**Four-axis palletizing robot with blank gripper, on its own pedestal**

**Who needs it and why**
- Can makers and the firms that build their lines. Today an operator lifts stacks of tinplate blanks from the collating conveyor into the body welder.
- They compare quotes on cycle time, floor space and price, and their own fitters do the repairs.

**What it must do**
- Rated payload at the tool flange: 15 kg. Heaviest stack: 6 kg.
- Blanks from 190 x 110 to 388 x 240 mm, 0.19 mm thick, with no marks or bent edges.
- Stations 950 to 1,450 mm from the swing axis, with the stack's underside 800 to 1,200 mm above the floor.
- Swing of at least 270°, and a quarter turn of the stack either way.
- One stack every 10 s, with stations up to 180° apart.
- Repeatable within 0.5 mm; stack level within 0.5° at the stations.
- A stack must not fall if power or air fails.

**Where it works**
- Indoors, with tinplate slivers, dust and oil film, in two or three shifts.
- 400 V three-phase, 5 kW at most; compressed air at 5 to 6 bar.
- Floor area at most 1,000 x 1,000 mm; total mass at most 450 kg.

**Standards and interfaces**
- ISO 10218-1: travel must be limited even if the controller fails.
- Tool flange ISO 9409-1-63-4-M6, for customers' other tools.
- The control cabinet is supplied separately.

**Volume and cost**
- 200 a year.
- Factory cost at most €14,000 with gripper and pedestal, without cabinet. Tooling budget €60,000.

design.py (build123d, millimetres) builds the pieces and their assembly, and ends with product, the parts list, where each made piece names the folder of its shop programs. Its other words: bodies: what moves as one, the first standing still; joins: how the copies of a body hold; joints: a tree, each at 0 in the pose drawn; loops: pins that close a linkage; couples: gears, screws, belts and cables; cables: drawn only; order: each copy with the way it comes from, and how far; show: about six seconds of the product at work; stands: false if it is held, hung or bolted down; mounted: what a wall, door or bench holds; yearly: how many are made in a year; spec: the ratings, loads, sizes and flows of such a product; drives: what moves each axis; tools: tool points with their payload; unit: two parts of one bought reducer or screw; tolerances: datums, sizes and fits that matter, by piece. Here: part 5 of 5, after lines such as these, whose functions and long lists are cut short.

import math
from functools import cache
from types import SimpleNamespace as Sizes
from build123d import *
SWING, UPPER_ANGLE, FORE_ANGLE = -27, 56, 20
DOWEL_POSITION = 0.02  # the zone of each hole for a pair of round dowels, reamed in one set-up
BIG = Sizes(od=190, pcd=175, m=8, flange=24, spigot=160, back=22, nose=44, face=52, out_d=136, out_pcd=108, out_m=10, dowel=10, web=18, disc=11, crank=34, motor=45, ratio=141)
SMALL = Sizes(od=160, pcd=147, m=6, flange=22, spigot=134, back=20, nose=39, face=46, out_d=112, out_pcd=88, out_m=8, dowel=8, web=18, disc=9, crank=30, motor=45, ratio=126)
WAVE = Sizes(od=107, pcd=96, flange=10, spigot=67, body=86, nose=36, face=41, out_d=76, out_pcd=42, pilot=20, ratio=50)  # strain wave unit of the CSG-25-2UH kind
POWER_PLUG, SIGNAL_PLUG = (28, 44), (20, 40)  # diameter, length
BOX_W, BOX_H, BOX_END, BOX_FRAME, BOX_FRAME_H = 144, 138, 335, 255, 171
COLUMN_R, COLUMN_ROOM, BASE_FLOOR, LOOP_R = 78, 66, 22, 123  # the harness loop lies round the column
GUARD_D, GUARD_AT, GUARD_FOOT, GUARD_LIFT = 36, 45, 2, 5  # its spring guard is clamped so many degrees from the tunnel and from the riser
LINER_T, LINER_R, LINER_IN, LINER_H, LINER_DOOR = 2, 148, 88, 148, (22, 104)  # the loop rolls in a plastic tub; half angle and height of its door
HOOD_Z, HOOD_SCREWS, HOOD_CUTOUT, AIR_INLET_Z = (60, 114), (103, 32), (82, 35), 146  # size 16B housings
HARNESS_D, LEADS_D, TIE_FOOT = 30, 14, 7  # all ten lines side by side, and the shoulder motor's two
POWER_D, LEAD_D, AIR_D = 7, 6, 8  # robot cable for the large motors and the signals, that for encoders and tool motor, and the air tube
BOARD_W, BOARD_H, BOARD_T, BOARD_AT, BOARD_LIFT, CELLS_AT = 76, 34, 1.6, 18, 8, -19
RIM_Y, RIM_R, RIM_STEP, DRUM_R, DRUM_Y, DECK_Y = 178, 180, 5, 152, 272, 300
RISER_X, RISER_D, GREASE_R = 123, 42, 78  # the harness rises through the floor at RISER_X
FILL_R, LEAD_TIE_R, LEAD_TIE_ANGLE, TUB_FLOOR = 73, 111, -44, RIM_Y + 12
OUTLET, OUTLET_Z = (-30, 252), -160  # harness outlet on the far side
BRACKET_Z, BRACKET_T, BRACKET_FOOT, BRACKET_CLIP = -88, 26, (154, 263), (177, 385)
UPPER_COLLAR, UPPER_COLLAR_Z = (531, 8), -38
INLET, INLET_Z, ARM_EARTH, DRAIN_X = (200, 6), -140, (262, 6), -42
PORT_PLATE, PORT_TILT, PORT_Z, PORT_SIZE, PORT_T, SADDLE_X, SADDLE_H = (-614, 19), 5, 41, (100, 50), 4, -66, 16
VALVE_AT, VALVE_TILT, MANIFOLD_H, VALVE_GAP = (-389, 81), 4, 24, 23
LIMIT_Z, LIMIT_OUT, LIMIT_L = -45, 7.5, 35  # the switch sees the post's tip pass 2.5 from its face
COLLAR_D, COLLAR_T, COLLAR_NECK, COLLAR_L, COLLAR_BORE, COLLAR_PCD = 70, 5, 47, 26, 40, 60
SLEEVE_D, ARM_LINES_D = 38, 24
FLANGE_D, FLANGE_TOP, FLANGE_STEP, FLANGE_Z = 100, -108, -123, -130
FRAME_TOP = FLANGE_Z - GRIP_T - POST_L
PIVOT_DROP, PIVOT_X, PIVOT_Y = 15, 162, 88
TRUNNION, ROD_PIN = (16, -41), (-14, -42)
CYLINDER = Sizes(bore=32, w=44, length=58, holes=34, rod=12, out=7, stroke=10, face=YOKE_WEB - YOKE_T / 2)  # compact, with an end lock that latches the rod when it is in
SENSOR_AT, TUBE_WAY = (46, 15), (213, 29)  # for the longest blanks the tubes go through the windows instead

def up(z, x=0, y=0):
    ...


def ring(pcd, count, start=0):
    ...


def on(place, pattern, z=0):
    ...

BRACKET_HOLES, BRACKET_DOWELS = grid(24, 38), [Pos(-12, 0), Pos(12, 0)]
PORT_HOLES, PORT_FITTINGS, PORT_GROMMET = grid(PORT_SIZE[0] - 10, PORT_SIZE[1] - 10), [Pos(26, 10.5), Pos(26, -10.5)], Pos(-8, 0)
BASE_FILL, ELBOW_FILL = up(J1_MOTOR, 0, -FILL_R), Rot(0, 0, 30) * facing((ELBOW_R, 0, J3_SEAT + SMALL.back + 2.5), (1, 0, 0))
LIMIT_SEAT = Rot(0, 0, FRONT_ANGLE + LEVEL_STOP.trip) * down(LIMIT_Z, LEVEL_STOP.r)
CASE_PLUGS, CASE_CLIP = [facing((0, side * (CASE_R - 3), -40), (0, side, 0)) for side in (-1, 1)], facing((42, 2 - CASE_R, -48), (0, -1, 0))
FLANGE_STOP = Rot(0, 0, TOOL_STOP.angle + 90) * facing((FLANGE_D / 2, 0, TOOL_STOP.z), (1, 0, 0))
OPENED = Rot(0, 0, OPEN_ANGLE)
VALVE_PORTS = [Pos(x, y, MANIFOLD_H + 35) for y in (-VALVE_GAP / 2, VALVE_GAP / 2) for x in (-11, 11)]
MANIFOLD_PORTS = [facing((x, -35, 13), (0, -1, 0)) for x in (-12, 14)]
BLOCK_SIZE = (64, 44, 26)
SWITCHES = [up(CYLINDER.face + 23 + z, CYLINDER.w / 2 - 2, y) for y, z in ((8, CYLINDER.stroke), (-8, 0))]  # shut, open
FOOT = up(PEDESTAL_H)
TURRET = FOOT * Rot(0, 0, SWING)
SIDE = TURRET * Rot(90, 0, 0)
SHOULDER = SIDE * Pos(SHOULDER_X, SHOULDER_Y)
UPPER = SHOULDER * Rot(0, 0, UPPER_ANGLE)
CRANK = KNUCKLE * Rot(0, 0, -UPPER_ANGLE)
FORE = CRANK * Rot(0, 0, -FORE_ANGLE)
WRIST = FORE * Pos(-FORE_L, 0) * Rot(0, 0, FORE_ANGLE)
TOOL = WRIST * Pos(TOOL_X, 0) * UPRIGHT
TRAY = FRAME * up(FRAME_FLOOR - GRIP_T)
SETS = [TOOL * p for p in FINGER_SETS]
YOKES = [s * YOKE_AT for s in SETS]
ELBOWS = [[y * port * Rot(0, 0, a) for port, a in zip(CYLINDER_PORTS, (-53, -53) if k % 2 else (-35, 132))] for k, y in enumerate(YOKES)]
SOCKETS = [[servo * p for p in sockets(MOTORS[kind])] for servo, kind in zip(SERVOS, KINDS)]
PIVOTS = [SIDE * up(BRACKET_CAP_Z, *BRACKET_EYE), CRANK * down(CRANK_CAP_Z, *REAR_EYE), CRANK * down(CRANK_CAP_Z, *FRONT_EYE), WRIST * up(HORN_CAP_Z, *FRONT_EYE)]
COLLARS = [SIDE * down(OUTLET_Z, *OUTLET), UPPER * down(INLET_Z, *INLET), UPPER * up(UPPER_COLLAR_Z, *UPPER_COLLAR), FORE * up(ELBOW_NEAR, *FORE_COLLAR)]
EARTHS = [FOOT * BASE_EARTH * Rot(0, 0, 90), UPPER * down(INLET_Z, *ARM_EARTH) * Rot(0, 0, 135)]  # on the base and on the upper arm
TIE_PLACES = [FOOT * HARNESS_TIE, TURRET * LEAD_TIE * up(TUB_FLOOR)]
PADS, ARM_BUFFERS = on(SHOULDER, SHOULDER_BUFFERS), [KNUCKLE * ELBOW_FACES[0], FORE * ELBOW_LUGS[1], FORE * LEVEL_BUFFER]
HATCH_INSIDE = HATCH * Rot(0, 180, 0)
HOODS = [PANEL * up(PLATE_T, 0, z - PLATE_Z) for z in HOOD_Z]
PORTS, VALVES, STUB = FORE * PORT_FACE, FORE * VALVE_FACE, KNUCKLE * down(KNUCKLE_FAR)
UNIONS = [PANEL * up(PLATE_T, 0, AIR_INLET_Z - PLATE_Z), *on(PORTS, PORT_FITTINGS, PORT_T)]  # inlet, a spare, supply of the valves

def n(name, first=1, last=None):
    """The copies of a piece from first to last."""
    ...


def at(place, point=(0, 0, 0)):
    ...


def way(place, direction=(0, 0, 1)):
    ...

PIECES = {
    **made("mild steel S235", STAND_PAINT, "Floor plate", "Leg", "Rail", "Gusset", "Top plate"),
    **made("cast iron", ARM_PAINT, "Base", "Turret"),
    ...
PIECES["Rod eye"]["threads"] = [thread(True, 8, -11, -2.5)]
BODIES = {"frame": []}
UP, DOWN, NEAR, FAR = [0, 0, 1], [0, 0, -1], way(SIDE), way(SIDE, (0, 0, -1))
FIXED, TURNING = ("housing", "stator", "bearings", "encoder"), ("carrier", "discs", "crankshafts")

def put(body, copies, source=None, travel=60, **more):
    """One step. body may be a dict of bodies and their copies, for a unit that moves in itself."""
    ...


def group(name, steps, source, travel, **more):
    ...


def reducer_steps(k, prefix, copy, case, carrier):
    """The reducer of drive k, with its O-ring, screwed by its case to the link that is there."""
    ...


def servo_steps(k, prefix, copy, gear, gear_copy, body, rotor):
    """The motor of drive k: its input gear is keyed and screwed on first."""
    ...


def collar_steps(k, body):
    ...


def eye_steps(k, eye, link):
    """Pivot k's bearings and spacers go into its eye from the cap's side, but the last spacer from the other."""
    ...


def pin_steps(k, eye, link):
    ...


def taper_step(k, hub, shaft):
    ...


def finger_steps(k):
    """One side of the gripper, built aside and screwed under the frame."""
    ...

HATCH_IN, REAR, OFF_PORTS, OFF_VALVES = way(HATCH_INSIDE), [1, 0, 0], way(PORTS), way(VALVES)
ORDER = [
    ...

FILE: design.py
    *group("forearm", [
        put("forearm", n("Forearm")), *reducer_steps(2, "Elbow", 1, "forearm", "upper arm"), put("forearm", n("Fill plug", 2), way(FORE * ELBOW_FILL), 15),
        put("forearm", n("Limit switch"), FAR, 40), *[put("forearm", n("Elbow buffer", k + 1), way(ARM_BUFFERS[k]), 15) for k in (1, 2)],
        taper_step(3, "forearm", "wrist"), put("forearm", n("Pivot lip seal", 3), FAR, 15)], NEAR, 30),
    put("upper arm", n("Elbow carrier washer", 1, 8), FAR, 50), put("upper arm", n("Elbow carrier screw", 1, 8), FAR, 80),
    put("forearm", n("Elbow motor flange"), NEAR, 40), put("forearm", n("Motor flange screw", 1, 4), NEAR, 50),
    *servo_steps(2, "Servo", 2, "Elbow", 1, "forearm", "elbow rotor"), *collar_steps(3, "forearm"),
    put("wrist", n("Wrist shaft"), FAR, 90), put("wrist", n("Wrist preload spacer"), NEAR, 60), put("wrist", n("Preload shim", 2), NEAR, 45), taper_step(2, "forearm", "wrist"),
    put("forearm", n("Pivot lip seal", 2), NEAR, 25), put("wrist", n("Wrist spacer"), NEAR, 20), put("wrist", n("Wrist shim"), NEAR, 20),
    *group("wrist", [
        put("wrist", n("Wrist housing")), put({"wrist": [f"Tool servo {part}-1" for part in (*FIXED, "cap")], "tool rotor": n("Tool servo rotor")}, None, UP, 50), put("wrist", n("Tool servo screw", 1, 4), UP, 130),
        put("tool rotor", n("Tool reducer wave generator"), DOWN, 70), put("tool rotor", n("Wave generator screw"), DOWN, 60),
        put({"wrist": n("Tool reducer housing"), "gripper": n("Tool reducer flexspline")}, None, DOWN, 50), put("wrist", n("Tool reducer screw", 1, 8), DOWN, 50),
        put("wrist", n("Seal ring"), DOWN, 20), put("wrist", n("Seal ring screw", 1, 6), DOWN, 30), put("wrist", n("Tool lip seal"), DOWN, 20), put("wrist", n("Housing stop pin"), DOWN, 50),
        put("gripper", n("Tool hub"), DOWN, 30), put("gripper", n("Tool hub screw", 1, 8), DOWN, 40),
        *group("tool flange", [put("gripper", n("Tool flange")), put("gripper", n("Flange stop pin"), way(TOOL * FLANGE_STOP), 30)], DOWN, 30),
        put("gripper", n("Tool flange screw", 1, 8), DOWN, 50), put("gripper", n("Zero screw"), FAR, 15),
        put("wrist", n("Grease plug", 2) + n("Wrist dowel") + n("Cable clip"), NEAR, 20), put("wrist", n("Clip screw", 1, 2), NEAR, 25), put("wrist", n("Grease plug", 3) + n("Wrist dowel", 2), FAR, 20),
        put("wrist", n("Wrist horn"), FAR, 20), put("wrist", n("Horn screw", 1, 3), FAR, 40), *eye_steps(3, "wrist", "forward rod")], FAR, 130),
    put("wrist", n("Horn shaft screw", 1, 4), FAR, 35), put("wrist", n("Wrist side plate"), NEAR, 20), put("wrist", n("Side plate shaft screw", 1, 4) + n("Side plate screw", 1, 3), NEAR, 30),
    put("upper arm", n("Crank shaft"), FAR, 15), put("upper arm", n("Crank shaft screw", 1, 6), FAR, 30),
    *group("crank", [
        put("crank", n("Bell crank")), taper_step(0, "crank", "upper arm"), put("crank", n("Pivot lip seal"), NEAR, 15),
        *eye_steps(1, "crank", "rear rod"), *eye_steps(2, "crank", "forward rod"), put("forward rod", n("Forward rod"), NEAR, 20), *pin_steps(2, "crank", "forward rod")], FAR, 80),
    put("upper arm", n("Crank preload spacer"), FAR, 40), put("upper arm", n("Preload shim"), FAR, 35), taper_step(1, "crank", "upper arm"), *pin_steps(3, "wrist", "forward rod"),
    put("upper arm", n("Crank retainer"), FAR, 15), put("upper arm", n("Retainer screw", 5), FAR, 30), put("crank", n("Crank cap"), FAR, 15), put("crank", n("Crank cap screw", 1, 3), FAR, 15),
    put("turret", n("Bracket dowel", 1, 2), FAR, 15), *group("bracket", [put("turret", n("Rod bracket")), *eye_steps(0, "turret", "rear rod")], FAR, 20), put("turret", n("Bracket screw", 1, 4), FAR, 50),
    put("rear rod", n("Rear rod"), way(SIDE, (1, 0, 0)), 80), *pin_steps(0, "turret", "rear rod"), *pin_steps(1, "crank", "rear rod"),
    *group("port plate", [put("forearm", n("Port plate")), put("forearm", n("Grommet"), OFF_PORTS, 10), put("forearm", n("Bulkhead union", 2, 3), OFF_PORTS, 25)], OFF_PORTS, 25),
    put("forearm", n("Cable saddle"), OFF_PORTS, 15), put("forearm", n("Port plate screw", 1, 6), OFF_PORTS, 25),
    put("forearm", n("Valve bodies") + n("Valve coils"), OFF_VALVES, 20), put("forearm", n("Manifold screw", 1, 2) + n("Valve fitting", 1, 4), OFF_VALVES, 70), put("forearm", n("Air fitting") + n("Silencer"), NEAR, 15),
    *group("gripper plate", [put("gripper", n("Gripper plate")), put("gripper", n("Post", 1, 4), DOWN, 10), put("gripper", n("Post screw", 1, 4) + n("Tool dowel"), UP, 40)], DOWN, 20),
    put("gripper", n("Clamp disc"), DOWN, 35), put("gripper", n("Gripper screw", 1, 4), DOWN, 50),
    *group("gripper frame", [
        put("gripper", n("Gripper frame")), put("gripper", n("Distributor") + n("Stack sensor"), UP, 45), put("gripper", n("Distributor screw", 1, 2), UP, 40),
        *[step for k in range(4) for step in finger_steps(k)]], DOWN, 40),
    put("gripper", n("Post screw", 5, 8), path=[[0, 0, -240], [-300, 0, 0]]),
]

PINS = n("Pivot pin", 1, 2) + n("Long pivot pin", 1, 2)
EYES = ["Rod bracket-1", "Bell crank-1", "Bell crank-1", "Wrist horn-1"]
HUBS, SHAFTS = ["Bell crank-1"] * 2 + ["Forearm-1"] * 2, ["Crank shaft-1"] * 2 + ["Wrist shaft-1"] * 2
JOINS = [
    # MIG fillet welds; stitched under the top plate
    *[[leg, end, "weld"] for leg in n("Leg", 1, 4) for end in ("Floor plate-1", "Top plate-1")],
    *[[f"Rail-{k + 1}", other, "weld"] for k in range(4) for other in ("Top plate-1", f"Leg-{k + 1}", f"Leg-{(k - 1) % 4 + 1}")],
    *[[f"Gusset-{k + 1}", other, "weld"] for k in range(8) for other in ("Floor plate-1", f"Leg-{(k // 2 + k % 2 - 1) % 4 + 1}")],
    *[[dowel, seat, "press"] for seat, dowels in (("Top plate-1", n("Foot dowel") + n("Foot diamond pin")), ("Turret-1", n("Bracket dowel", 1, 2)), ("Wrist housing-1", n("Wrist dowel", 1, 2) + n("Housing stop pin")), ("Tool flange-1", n("Flange stop pin")), ("Gripper plate-1", n("Tool dowel"))) for dowel in dowels],
    *[[f"Pivot bearing outer ring-{k + 1}", EYES[k // 2], "press"] for k in range(8)],
    *[[f"Pivot bearing inner ring-{k + 1}", PINS[k // 2], "press"] for k in range(8)],
    *[[f"Taper bearing cup-{k + 1}", HUBS[k], "press"] for k in range(4)],
    *[[f"Taper bearing cone-{k + 1}", SHAFTS[k], "press"] for k in range(4)],
    *[[f"Pivot lip seal-{k + 1}", HUBS[k + 1], "press"] for k in range(3)],
    *[[f"Finger bush-{k + 1}", f"Finger-{k // 4 * 2 + k % 2 + 1}", "press"] for k in range(16)],
    *[[f"Sleeve clamp-{k}", f"Cable collar-{k}", "clamp"] for k in range(1, 5)],  # over the sleeve's cuff, which is left off
    ["Tool lip seal-1", "Seal ring-1", "press"], ["Harness grommet-1", "Turret-1", "press"], *[[f"Collar grommet-{k}", f"Cable collar-{k}", "press"] for k in range(1, 5)],
    ["Liner wall-1", "Liner floor-1", "weld"],  # it is wrapped round the floor's edge and welded with hot air
    ["V-ring-1", "Base-1", "press"],  # it is stretched onto its seat
    *[[f"{size} carrier dowel-{k}", f"{size} reducer carrier-{k}", "press"] for size, k in (("Large", 1), ("Large", 2), ("Elbow", 1))],
]


def hinge(name, on_body, moves, place, **more):
    return {"name": name, "type": "hinge", "on": on_body, "moves": moves, "at": at(place), "axis": way(place), **more}


LEAN = 90 - UPPER_ANGLE  # of the upper arm, back from the vertical
TOOL_MIDDLE = 90  # the distributor's ports then face the forearm
JOINTS = [
    hinge("base", "frame", "turret", FOOT, range=[-165 - SWING, 165 - SWING]),
    hinge("shoulder", "turret", "upper arm", SHOULDER, range=[LEAN - 40, LEAN + 80], after={"elbow": 40 - LEAN}),  # the forearm then rises no more than 20 degrees above level
    # With the upper arm 34 degrees forward, this takes the forearm from 20 degrees above level to 80 below.
    # The controller couples the elbow's limits to the shoulder's angle, as the levelling rods ask; the limit switch and the bell crank's post back it up
    hinge("elbow", "upper arm", "forearm", FORE, range=[-2 * LEAN, 80 + FORE_ANGLE - 2 * LEAN], after={"shoulder": 2 * LEAN}),
    # The stop pins meet 171 degrees either side of where the gripper's lines hang slackest. The controller stops 2 degrees before.
    hinge("tool", "wrist", "gripper", TOOL, range=[TOOL_MIDDLE - 169, TOOL_MIDDLE + 169]),
    hinge("crank", "upper arm", "crank", CRANK), hinge("wrist pivot", "forearm", "wrist", WRIST),
    hinge("rear rod", "turret", "rear rod", PIVOTS[0]), hinge("forward rod", "crank", "forward rod", PIVOTS[2]),
    hinge("base rotor", "turret", "base rotor", TURRET), hinge("shoulder rotor", "turret", "shoulder rotor", SHOULDER),
    hinge("elbow rotor", "forearm", "elbow rotor", FORE), hinge("tool rotor", "wrist", "tool rotor", TOOL),
    *[joint for k in range(4) for joint in (
        hinge(f"fingers {k + 1}", "gripper", f"fingers {k + 1}", SETS[k]), hinge(f"trunnion {k + 1}", f"fingers {k + 1}", f"cylinder {k + 1}", SETS[k] * OPENED * Pos(*TRUNNION)),
        {"name": f"open {k + 1}", "type": "slide", "on": f"cylinder {k + 1}", "moves": f"piston {k + 1}", "at": at(YOKES[k]), "axis": way(YOKES[k], (0, 0, -1)), "range": [-CYLINDER.stroke, 0]})],
]
LOOPS = [{"between": pair, "at": at(place), "axis": way(place)} for pair, place in
         [(["rear rod", "crank"], PIVOTS[1]), (["forward rod", "wrist"], PIVOTS[3]), *[([f"piston {k + 1}", "gripper"], SETS[k] * Pos(*ROD_PIN)) for k in range(4)]]]


def run(body, place, *points):
    """Points of a cable on one body: (x, y, z), or (x, y, z, direction) where it must run a set way."""
    return [[body, at(place, p[:3]), way(place, p[3]) if len(p) > 3 else None] for p in points]


def route(*runs):
    """The runs in a row, with a direction at every point."""
    points = [list(p) for r in runs for p in r]
    for k, p in enumerate(points):
        before, here, after = (Vector(points[min(max(i, 0), len(points) - 1)][1]) for i in (k - 1, k, k + 1))
        p[2] = p[2] or [round(v, 4) for v in sum(((b - a).normalized() for a, b in ((before, here), (here, after)) if a != b), Vector()).normalized()]
    return points


def cable(d, *runs, finish="black rubber"):
    return {"d": d, "finish": finish, "through": route(*runs)}


def beside(points, aside, start=0):
    """One line of a bundle: it lies off the bundle's middle by aside at the point start, and follows it without twist."""
    line = {}
    for steps in (range(start, len(points)), range(start, -1, -1)):
        offset, before = aside, Vector(points[start][2])
        for k in steps:
            middle, ahead = Vector(points[k][1]), Vector(points[k][2])
            offset = offset - (before + ahead) * offset.dot(ahead) / (1 + before.dot(ahead))
            line[k], before = [points[k][0], at(Pos(middle + offset)), points[k][2]], ahead
    return [line[k] for k in sorted(line)]


def round_column(angle, z, turned_by):
    """A point of the harness loop in the base. It runs anticlockwise, turned up and over by so many degrees."""
    a, b = math.radians(angle), math.radians(turned_by)
    return (LOOP_R * math.cos(a), LOOP_R * math.sin(a), z, (-math.cos(b) * math.sin(a), math.cos(b) * math.cos(a), math.sin(b)))


def in_bend(turned_by):
    b = math.radians(turned_by)
    return round_column(LOOP_TURN + math.degrees(BEND_R * math.sin(b) / LOOP_R), LOOP_LOW + BEND_R * (1 - math.cos(b)), turned_by)


X, Y, Z, NX, NY, NZ = (1, 0, 0), (0, 1, 0), (0, 0, 1), (-1, 0, 0), (0, -1, 0), (0, 0, -1)
WORLD, BLUE, GREEN_YELLOW = Location(), "#2f7fd0 plastic", "#8fb82a plastic"
PLUG_ENDS = [[pair[0] * up(POWER_PLUG[1] - 10), pair[1] * up(SIGNAL_PLUG[1] - 10)] for pair in SOCKETS]

# The harness is ten thin lines of robot cable, side by side. Between a clamp in the base and one under the turret they lie loose in a greased spring guard,
# which rolls round the column on the liner, carries its upper leg, and keeps every line's bend at about 7.5 diameters or more
LOOP_LOW, BEND_R, GUARD_MID, LOOP_LEGS = BASE_FLOOR + LINER_T + GUARD_D / 2 + 0.5, 58.5, GUARD_LIFT + GUARD_D / 2, 205  # both legs together, in degrees: 15 of each are left at a bent stop
LOOP_TURN = GUARD_AT + (LOOP_LEGS + SWING) / 2
GUARD = route(
    run("frame", FOOT, *[round_column(GUARD_AT + a, BASE_FLOOR + LINER_T + GUARD_MID, 0) for a in (-5, 10)], round_column(GUARD_AT + 50, LOOP_LOW, 0), *map(in_bend, range(0, 181, 45))),
    run("turret", TURRET, round_column(GUARD_AT + 60, LOOP_LOW + 2 * BEND_R, 180), *[round_column(GUARD_AT + a, RIM_Y - GUARD_MID, 180) for a in (10, -5)]))
BASE_LOOP = route(
    run("frame", TIE_PLACES[0], (0, 8, TIE_FOOT + HARNESS_D / 2, NY), (0, -8, TIE_FOOT + HARNESS_D / 2, NY)), run("frame", FOOT, (140, 6, 56)), GUARD,
    run("turret", TURRET, round_column(29, 146, 220), (RISER_X, 0, RIM_Y - 3, Z), (RISER_X, 0, TUB_FLOOR - 2, Z)))
# Six go on round the base motor, through a sleeve into the upper arm, and through another to the elbow motor and the forearm.
SHOULDER_SLEEVE = route(run("turret", COLLARS[0], (0, 0, COLLAR_L, Z)), run("turret", SIDE, (-60, 430, -390)), run("upper arm", COLLARS[1], (0, 0, COLLAR_L, NZ)))
ELBOW_SLEEVE = route(run("upper arm", COLLARS[2], (0, 0, COLLAR_L, Z)), run("upper arm", UPPER, (470, 0, 44, NX), (412, -7, 100, Z), (466, 9, 154, (1, 0.4, 0))), run("forearm", FORE, (-96, -76, 144)), run("forearm", COLLARS[3], (0, 0, COLLAR_L, NZ)))
ARM_WAY = route(
    run("turret", TURRET, (96, 46, 238, (-0.5, 0.87, 0)), (24, 92, 246, NX), (OUTLET[0], 146, OUTLET[1], Y)), SHOULDER_SLEEVE, run("upper arm", COLLARS[1], (0, 0, 0, NZ)),
    run("upper arm", UPPER, (INLET[0] + 54, INLET[1], -86, X), (UPPER_COLLAR[0] - 54, UPPER_COLLAR[1], -95, X)), run("upper arm", COLLARS[2], (0, 0, -3, Z)), ELBOW_SLEEVE,
    run("forearm", COLLARS[3], (0, 0, 0, NZ)), run("forearm", FORE, (-176, 18, -6, (-1, 0.2, 0)), (-300, 30, -8, NX), (-480, 24, -8, NX)))
VALVE_WAY = route(run("forearm", PORTS * PORT_GROMMET, (3.5, 0, 4, Z)), run("forearm", FORE, (-614, 62, 72), (-545, 165, 18), (-462, 206, -30, (1, 0.2, -0.3))))
# Seats in the bundle at the riser; the thicker lines lie on the outside of the loop's bend
POWER_SEATS, AIR_SEAT = [(8.5, 2.5), (-6.5, 2.5), (4, 8.5), (0.5, 2.5)], (-3.5, 9.5)
LEAD_SEATS = [(0.5, -8), (-9.5, -3.5), (10.5, -4), (-3.5, -3.5), (4.5, -3.5)]
ARM_SEATS, TO_ELBOW, TO_WRIST = ring(ARM_LINES_D - 9, 6), ARM_WAY.index(ELBOW_SLEEVE[3]) + 1, len(ARM_WAY)
PINS_X = BOX_END - 3


def harness(d, seat, pin, onward, through=0, arm_seat=0, **more):
    """One line: from its pin behind the connector plate, at its seat in the bundle, along so many points of the arm's way."""
    aside, in_arm = ((Rot(0, 0, SWING) * p).position for p in (Pos(*seat), ARM_SEATS[arm_seat]))
    return cable(d, run("frame", FOOT, (*pin, NX)), beside(BASE_LOOP, aside, len(BASE_LOOP) - 1), beside(BASE_LOOP[-1:] + ARM_WAY, in_arm)[1:through + 1], *onward, **more)


def tool_lead(side, *end):
    """The last of a lead to the tool motor: through the port plate, the saddle and the clip."""
    s = side * (LEAD_D / 2 + 0.2)
    return [run("forearm", PORTS, (44, s, -44, NX), (-9.5, s, 2, (-0.5, 0, 1)), (-36, s, SADDLE_H + 2, NX), (SADDLE_X - 2, s, SADDLE_H, NX)), run("wrist", WRIST, (12 - s / 2, -17 + s, 62), (-34, -46 + s, 68)),
            run("wrist", TOOL * CASE_CLIP, (0, 13 + s, 9, NX)), run("wrist", TOOL, *end)]


def floor_cable(k):
    s = 18 * k
    return cable(16, run("frame", HOODS[k], (-24, 0, 126, Z)), run("frame", FOOT, (515 + s, 36, HOOD_Z[k] - 10, Y), (465 + s, 150 + s, 10 + s)),
                 run("frame", WORLD, (375 + s, 185, 770), (350 + s, 165, 520), (325 + s, 175, 310), (225 + s, 160 - s, 165), (30, 150 - s, 92), (-150, 145 - s, 42), (-370, 132 - s, 30), (-520, 125 - s, 20), (-720, 50 - s, 9), (-930, -90 - s, 8)))


def gripper_lines():
    """Four air tubes and the sensor cable, tied together. They arch from the valves down to the distributor, well out from the wrist, which gives the tool its slack."""
    arch = route(run("forearm", FORE, (-445, 208, 12, (-1, 0.15, 0.3)), (-548, 161, 95), (-615, 46, 235), (-651, -82, 345)), run("gripper", TOOL, (105, -340, -193), (60, -175, -200)))
    lines = [beside(arch, (Plane((0, 0, 0), NEAR, arch[0][2]).location * p).position) for p in ring(11, 5, 170)]
    ends = [run("gripper", TRAY, (x, -BLOCK_SIZE[1] / 2, BLOCK_SIZE[2] - 6, Y)) for x in (4, 22, 13, -5, -14)]
    starts = [run("forearm", VALVES * VALVE_PORTS[k], (0, 0, 17, Z)) for k in (3, 2, 0, 1)]
    starts.append(VALVE_WAY + run("forearm", FORE, (-404, 216, -40, X), (-382, 216, -18, Z), (-404, 218, 4, NX)))
    return [cable(6, *runs, finish=BLUE if k == 2 else "black rubber") for k, runs in enumerate(zip(starts, lines, ends))]

def finger_lines(k):
    """The two tubes and the switch leads of finger set k: round the frame's edge on a long side, through the frame on a short one."""
    turn, body, r, face, z = TOOL * Rot(0, 0, 90 * k), f"cylinder {k + 1}", (PIVOT_X, PIVOT_Y)[k % 2], BLOCK_SIZE[k % 2] / 2, FRAME_TOP + 7

    def over(s):
        return run("gripper", turn, (face, s, z - 11, X), (r - 10, 22 + s, z - 4), (r + 48, 62 + s, z + 4), (r + 80 + s, 68 + s, z - 40))

    def through(side, s=0, y=0):
        lane, x = side * 3.2 + y, TUBE_WAY[0]
        return run("gripper", turn, (face, lane, z - 13 + s, X), (r - 8, lane, z - 13 + s, X), (x - 20, side * 25 + y, z - 9 + s), (x - 1 + s, side * TUBE_WAY[1] + y, z - 22, (0.6, 0, -1)))
    front, rear = (run(body, elbow, (42, 0, 8), (20, 0, 13, NX)) for elbow in ELBOWS[k])
    ends = [run(body, YOKES[k] * switch, (1, 0, CYLINDER.face + CYLINDER.length - 2 - switch.position.Z, NZ), (0, 0, 0, NZ)) for switch in SWITCHES]
    if k % 2:
        leads = [cable(3, over(5 + 3 * s), run(body, YOKES[k], (34, 12 - 16 * s, 72)), end) for s, end in enumerate(ends)]
        return [cable(6, over(0), front, finish=BLUE), cable(6, over(13), rear), *leads]
    leads = [cable(3, through(1, 5.5, 3.2 * s - 1.6), run(body, YOKES[k], (26, 20 - 12 * s, 63 + 4 * s, NY)), end) for s, end in enumerate(ends)]
    return [cable(6, through(1), run(body, YOKES[k], (31, -8, 52, NY)), front[1:], finish=BLUE), cable(6, through(-1), run(body, YOKES[k], (-32, -10, 18, NY)), rear[1:]), *leads]


# Rails, all from the controller's cabinet through the two connectors; it fuses each of them, and its two-channel stop circuit cuts the drives and drops the brakes.
#   400 V three-phase from four servo drives: base and elbow 3.5 A (10.5 peak), shoulder 5 A (15 peak), tool 1.2 A (3.6 peak); 0.75 mm2 cores, 0.5 for the tool, upper connector
#   Earth from the upper connector: a screw of its own on the base and on the upper arm, and each motor's frame for turret, forearm and wrist
#   24 V 3 A from the brake relays: three brakes of 0.8 A, upper connector and the motors' power leads
#   5 V 1 A from the drives: four encoders, lower connector; 3.6 V 0.4 mA from the battery board keeps their count
#   24 V 1 A from the controller's outputs and inputs: four valve coils, eight cylinder switches and the stack sensor, lower connector
#   24 V 0.2 A from the stop circuit: the limit switch, which is closed while the forearm is clear of the bell crank's post, lower connector
#   Air at 5 to 6 bar: inlet, 8 mm tube in the harness, port plate, non-return valve, manifold, 6 mm tubes, distributor, cylinders.
#   Each valve works two opposite finger sets and stays set without power; the non-return valve keeps the hooks shut if the air fails.
CABLES = [
    floor_cable(0), floor_cable(1),
    cable(3, run("frame", EARTHS[0], (16, 0, 2, X), (28, 0, 8)), run("frame", FOOT, (PINS_X, -36, HOOD_Z[1] - 10, X)), finish=GREEN_YELLOW),
    cable(3, run("upper arm", EARTHS[1], (16, 0, 2, X), (30, 3, 14)), run("upper arm", COLLARS[1], (17, 8, 40, NX)), finish=GREEN_YELLOW),
    cable(4, run("frame", HATCH_INSIDE, (20, BOARD_AT, BOARD_LIFT + BOARD_T, Z)), run("frame", FOOT, (PINS_X, 34, HOOD_Z[0] + 12, X))),
    cable(3, run("frame", HATCH_INSIDE, (-27, CELLS_AT, 13, Z), (-27, 0, 30), (-27, BOARD_AT, BOARD_LIFT + BOARD_T, NZ))),
    # Power and encoder leads of the base, shoulder and elbow motors
    harness(POWER_D, POWER_SEATS[0], (PINS_X, 20, HOOD_Z[1] - 10), [run("turret", TURRET, (140, 0, 249, Z)), run("turret", PLUG_ENDS[0][0], (0, 0, 0, NZ))]),
    harness(LEAD_D, LEAD_SEATS[0], (PINS_X, 32, HOOD_Z[0]), [run("turret", TURRET, (114, -22, 245), (110, -22, 285), (122, -14, 324, Z)), run("turret", PLUG_ENDS[0][1], (0, 0, 0, NZ))]),
    harness(POWER_D, POWER_SEATS[1], (PINS_X, 20, HOOD_Z[1] + 10), [run("turret", TURRET, (106, -44, 218, (-0.5, -0.85, 0))), run("turret", TIE_PLACES[1], (1, 0, 17, NY)), run("turret", TURRET, (30, -86, 228), (-10, -74, 300), (-22, -80, 400)), run("turret", PLUG_ENDS[1][0], (0, 0, 0, NZ))]),
    harness(LEAD_D, LEAD_SEATS[1], (PINS_X, -8, HOOD_Z[0] + 10), [run("turret", TURRET, (104, -32, 210, (-0.35, -0.9, -0.1))), run("turret", TIE_PLACES[1], (-1.5, 0, 10.5, NY)), run("turret", TURRET, (18, -92, 216), (-30, -76, 300), (-38, -110, 390), (-50, -175, 440)), run("turret", PLUG_ENDS[1][1], (0, 0, 0, NZ))]),
    harness(POWER_D, POWER_SEATS[2], (PINS_X, -32, HOOD_Z[1] + 10), [run("forearm", PLUG_ENDS[2][0], (0, 0, 0, NZ))], TO_ELBOW, 1),
    harness(LEAD_D, LEAD_SEATS[2], (PINS_X, -12, HOOD_Z[0] - 10), [run("forearm", PLUG_ENDS[2][1], (0, 0, 0, NZ))], TO_ELBOW, 0),
    # The tool motor's two leads, the air tube, and the signal cable, which parts at the port plate
    harness(LEAD_D, LEAD_SEATS[3], (PINS_X, -16, HOOD_Z[1] - 10), tool_lead(-1, (10, -70, -18), (0, -44, 12), (0, -37, 39, Z)), TO_WRIST, 4),
    harness(LEAD_D, LEAD_SEATS[4], (PINS_X, 12, HOOD_Z[0] - 10), tool_lead(1, (10, -62, -20), (-24, -46, 4), (-44, -12, 46), (-50, 0, 78), (-28, 0, 98, X)), TO_WRIST, 5),
    harness(AIR_D, AIR_SEAT, (BOX_END - 12, 0, AIR_INLET_Z), [run("forearm", FORE, (-553, 8, -8, NX)), run("forearm", UNIONS[2], (0, 0, -17, Z))], TO_WRIST, 2, finish=BLUE),
    harness(POWER_D, POWER_SEATS[3], (PINS_X, -28, HOOD_Z[0] + 6), [run("forearm", FORE, (-568, 25, -9, NX)), run("forearm", PORTS * PORT_GROMMET, (3.5, 0, 4, Z))], TO_WRIST, 3),
    cable(GUARD_D, GUARD, finish="stainless steel"),  # the spring guard
    cable(4, run("forearm", FORE * LIMIT_SEAT, (0, 0, LIMIT_OUT - LIMIT_L, NZ)), run("forearm", FORE, (-200, 46, 6, NX), (-480, 40, 6, NX), (-572, 30, 2, NX)), run("forearm", PORTS * PORT_GROMMET, (3.5, 5, 4, Z))),
    # Two limp cloth sleeves are wrapped round those lines from collar to collar
    cable(SLEEVE_D, SHOULDER_SLEEVE), cable(SLEEVE_D, ELBOW_SLEEVE),
    # Air and signals to the valves and on to the gripper
    cable(8, run("forearm", UNIONS[2], (0, 0, 17, Z)), run("forearm", FORE, (-550, 24, 92), (-440, 78, 92)), run("forearm", VALVES * MANIFOLD_PORTS[0], (0, 0, 27, NZ)), finish=BLUE),
    *[cable(4, beside(VALVE_WAY, (PORTS * seat).position - PORTS.position), run("forearm", VALVES, (s * 33, v * VALVE_GAP / 2, MANIFOLD_H + 49, (s, 0, -1))))
      for seat, (s, v) in zip(ring(10, 4, 45), ((1, 1), (-1, -1), (1, -1), (-1, 1)))],
    *gripper_lines(),
    *[line for k in range(4) for line in finger_lines(k)],
    cable(3, run("gripper", TRAY, (*SENSOR_AT, 28, Z), (SENSOR_AT[0] - 12, SENSOR_AT[1], 40), (SENSOR_AT[0] - 24, SENSOR_AT[1], BLOCK_SIZE[2], NZ))),
]

OPEN, SHUT = ({f"open {k + 1}": stroke for k in range(4)} for stroke in (0, -CYLINDER.stroke))
product = {
    "name": "Four-axis palletizing robot with blank gripper, on its pedestal",
    "yearly": 200,
    "pieces": PIECES,
    "bodies": BODIES,
    "joins": JOINS,
    "joints": JOINTS,
    "loops": LOOPS,
    "couples": [
        {"follows": "base rotor", "drive": "base", "ratio": -BIG.ratio, "between": ["Large reducer input gear-1", "Large reducer crankshafts-1"], "unit": True},
        {"follows": "shoulder rotor", "drive": "shoulder", "ratio": BIG.ratio, "between": ["Large reducer input gear-2", "Large reducer crankshafts-2"], "unit": True},
        {"follows": "elbow rotor", "drive": "elbow", "ratio": -SMALL.ratio, "between": ["Elbow reducer input gear-1", "Elbow reducer crankshafts-1"], "unit": True},
        {"follows": "tool rotor", "drive": "tool", "ratio": -WAVE.ratio, "between": ["Tool reducer wave generator-1", "Tool reducer flexspline-1"], "unit": True},
    ],
    # Motor torque x ratio x efficiency (0.86 cycloidal, 0.75 strain wave), and no more than the reducer bears
    "drives": [
        {"joint": "base", "by": ["Servo stator-1", "Servo rotor-1"], "rated": 490, "peak": 1480, "speed": 150, "brake": True},
        {"joint": "shoulder", "by": ["Shoulder servo stator-1", "Shoulder servo rotor-1"], "rated": 775, "peak": 1960, "speed": 130, "brake": True},
        {"joint": "elbow", "by": ["Servo stator-2", "Servo rotor-2"], "rated": 410, "peak": 1020, "speed": 150, "brake": True},
        {"joint": "tool", "by": ["Tool servo stator-1", "Tool servo rotor-1"], "rated": 47, "peak": 127, "speed": 300},
        *[{"joint": f"open {k}", "by": [f"Cylinder body-{k}", f"Cylinder rod-{k}"], "rated": 345, "peak": 415, "speed": 100} for k in range(1, 5)],
    ],
    # The gripper takes 9 kg of the payload. A full stack is 6 kg: 43 blanks of 388 x 240 x 0.19, and more of smaller ones.
    "tools": [{"on": "Tool flange-1", "at": at(TOOL, (0, 0, FLANGE_Z)), "payload_kg": 15}],
    "cables": CABLES,
    "order": ORDER,
    "show": [
        {"move": {"shoulder": 65, "elbow": -10}, "seconds": 1.5},
        {"move": SHUT, "seconds": 0.4},
        {"move": {"shoulder": 30, "elbow": -20}, "seconds": 0.9},
        {"move": {"base": 110, "tool": 90}, "seconds": 1.3},
        {"move": {"shoulder": 80, "elbow": -45}, "seconds": 1},
        {"move": OPEN, "seconds": 0.4},
        {"move": {"base": 0, "shoulder": 0, "elbow": 0, "tool": 0}, "seconds": 1.5},
    ],
    "tolerances": {name: {"features": [{"at": at(p), "position": DOWEL_POSITION} for p in on(up(BRACKET_Z, *BRACKET_FOOT), BRACKET_DOWELS, inside)]} for name, inside in (("Turret", 5), ("Rod bracket", -5))},
    "stands": False,
    "mounted": ["Floor plate-1"],
    "spec": {"grams": 367000, "volts": 400, "watts": 5000,
             "flows": [{"of": "air", "bar": 6, "in": at(UNIONS[0], (0, 0, 10)), "out": at(VALVES * MANIFOLD_PORTS[0], (0, 0, 10)), "bore": 5}]},
}
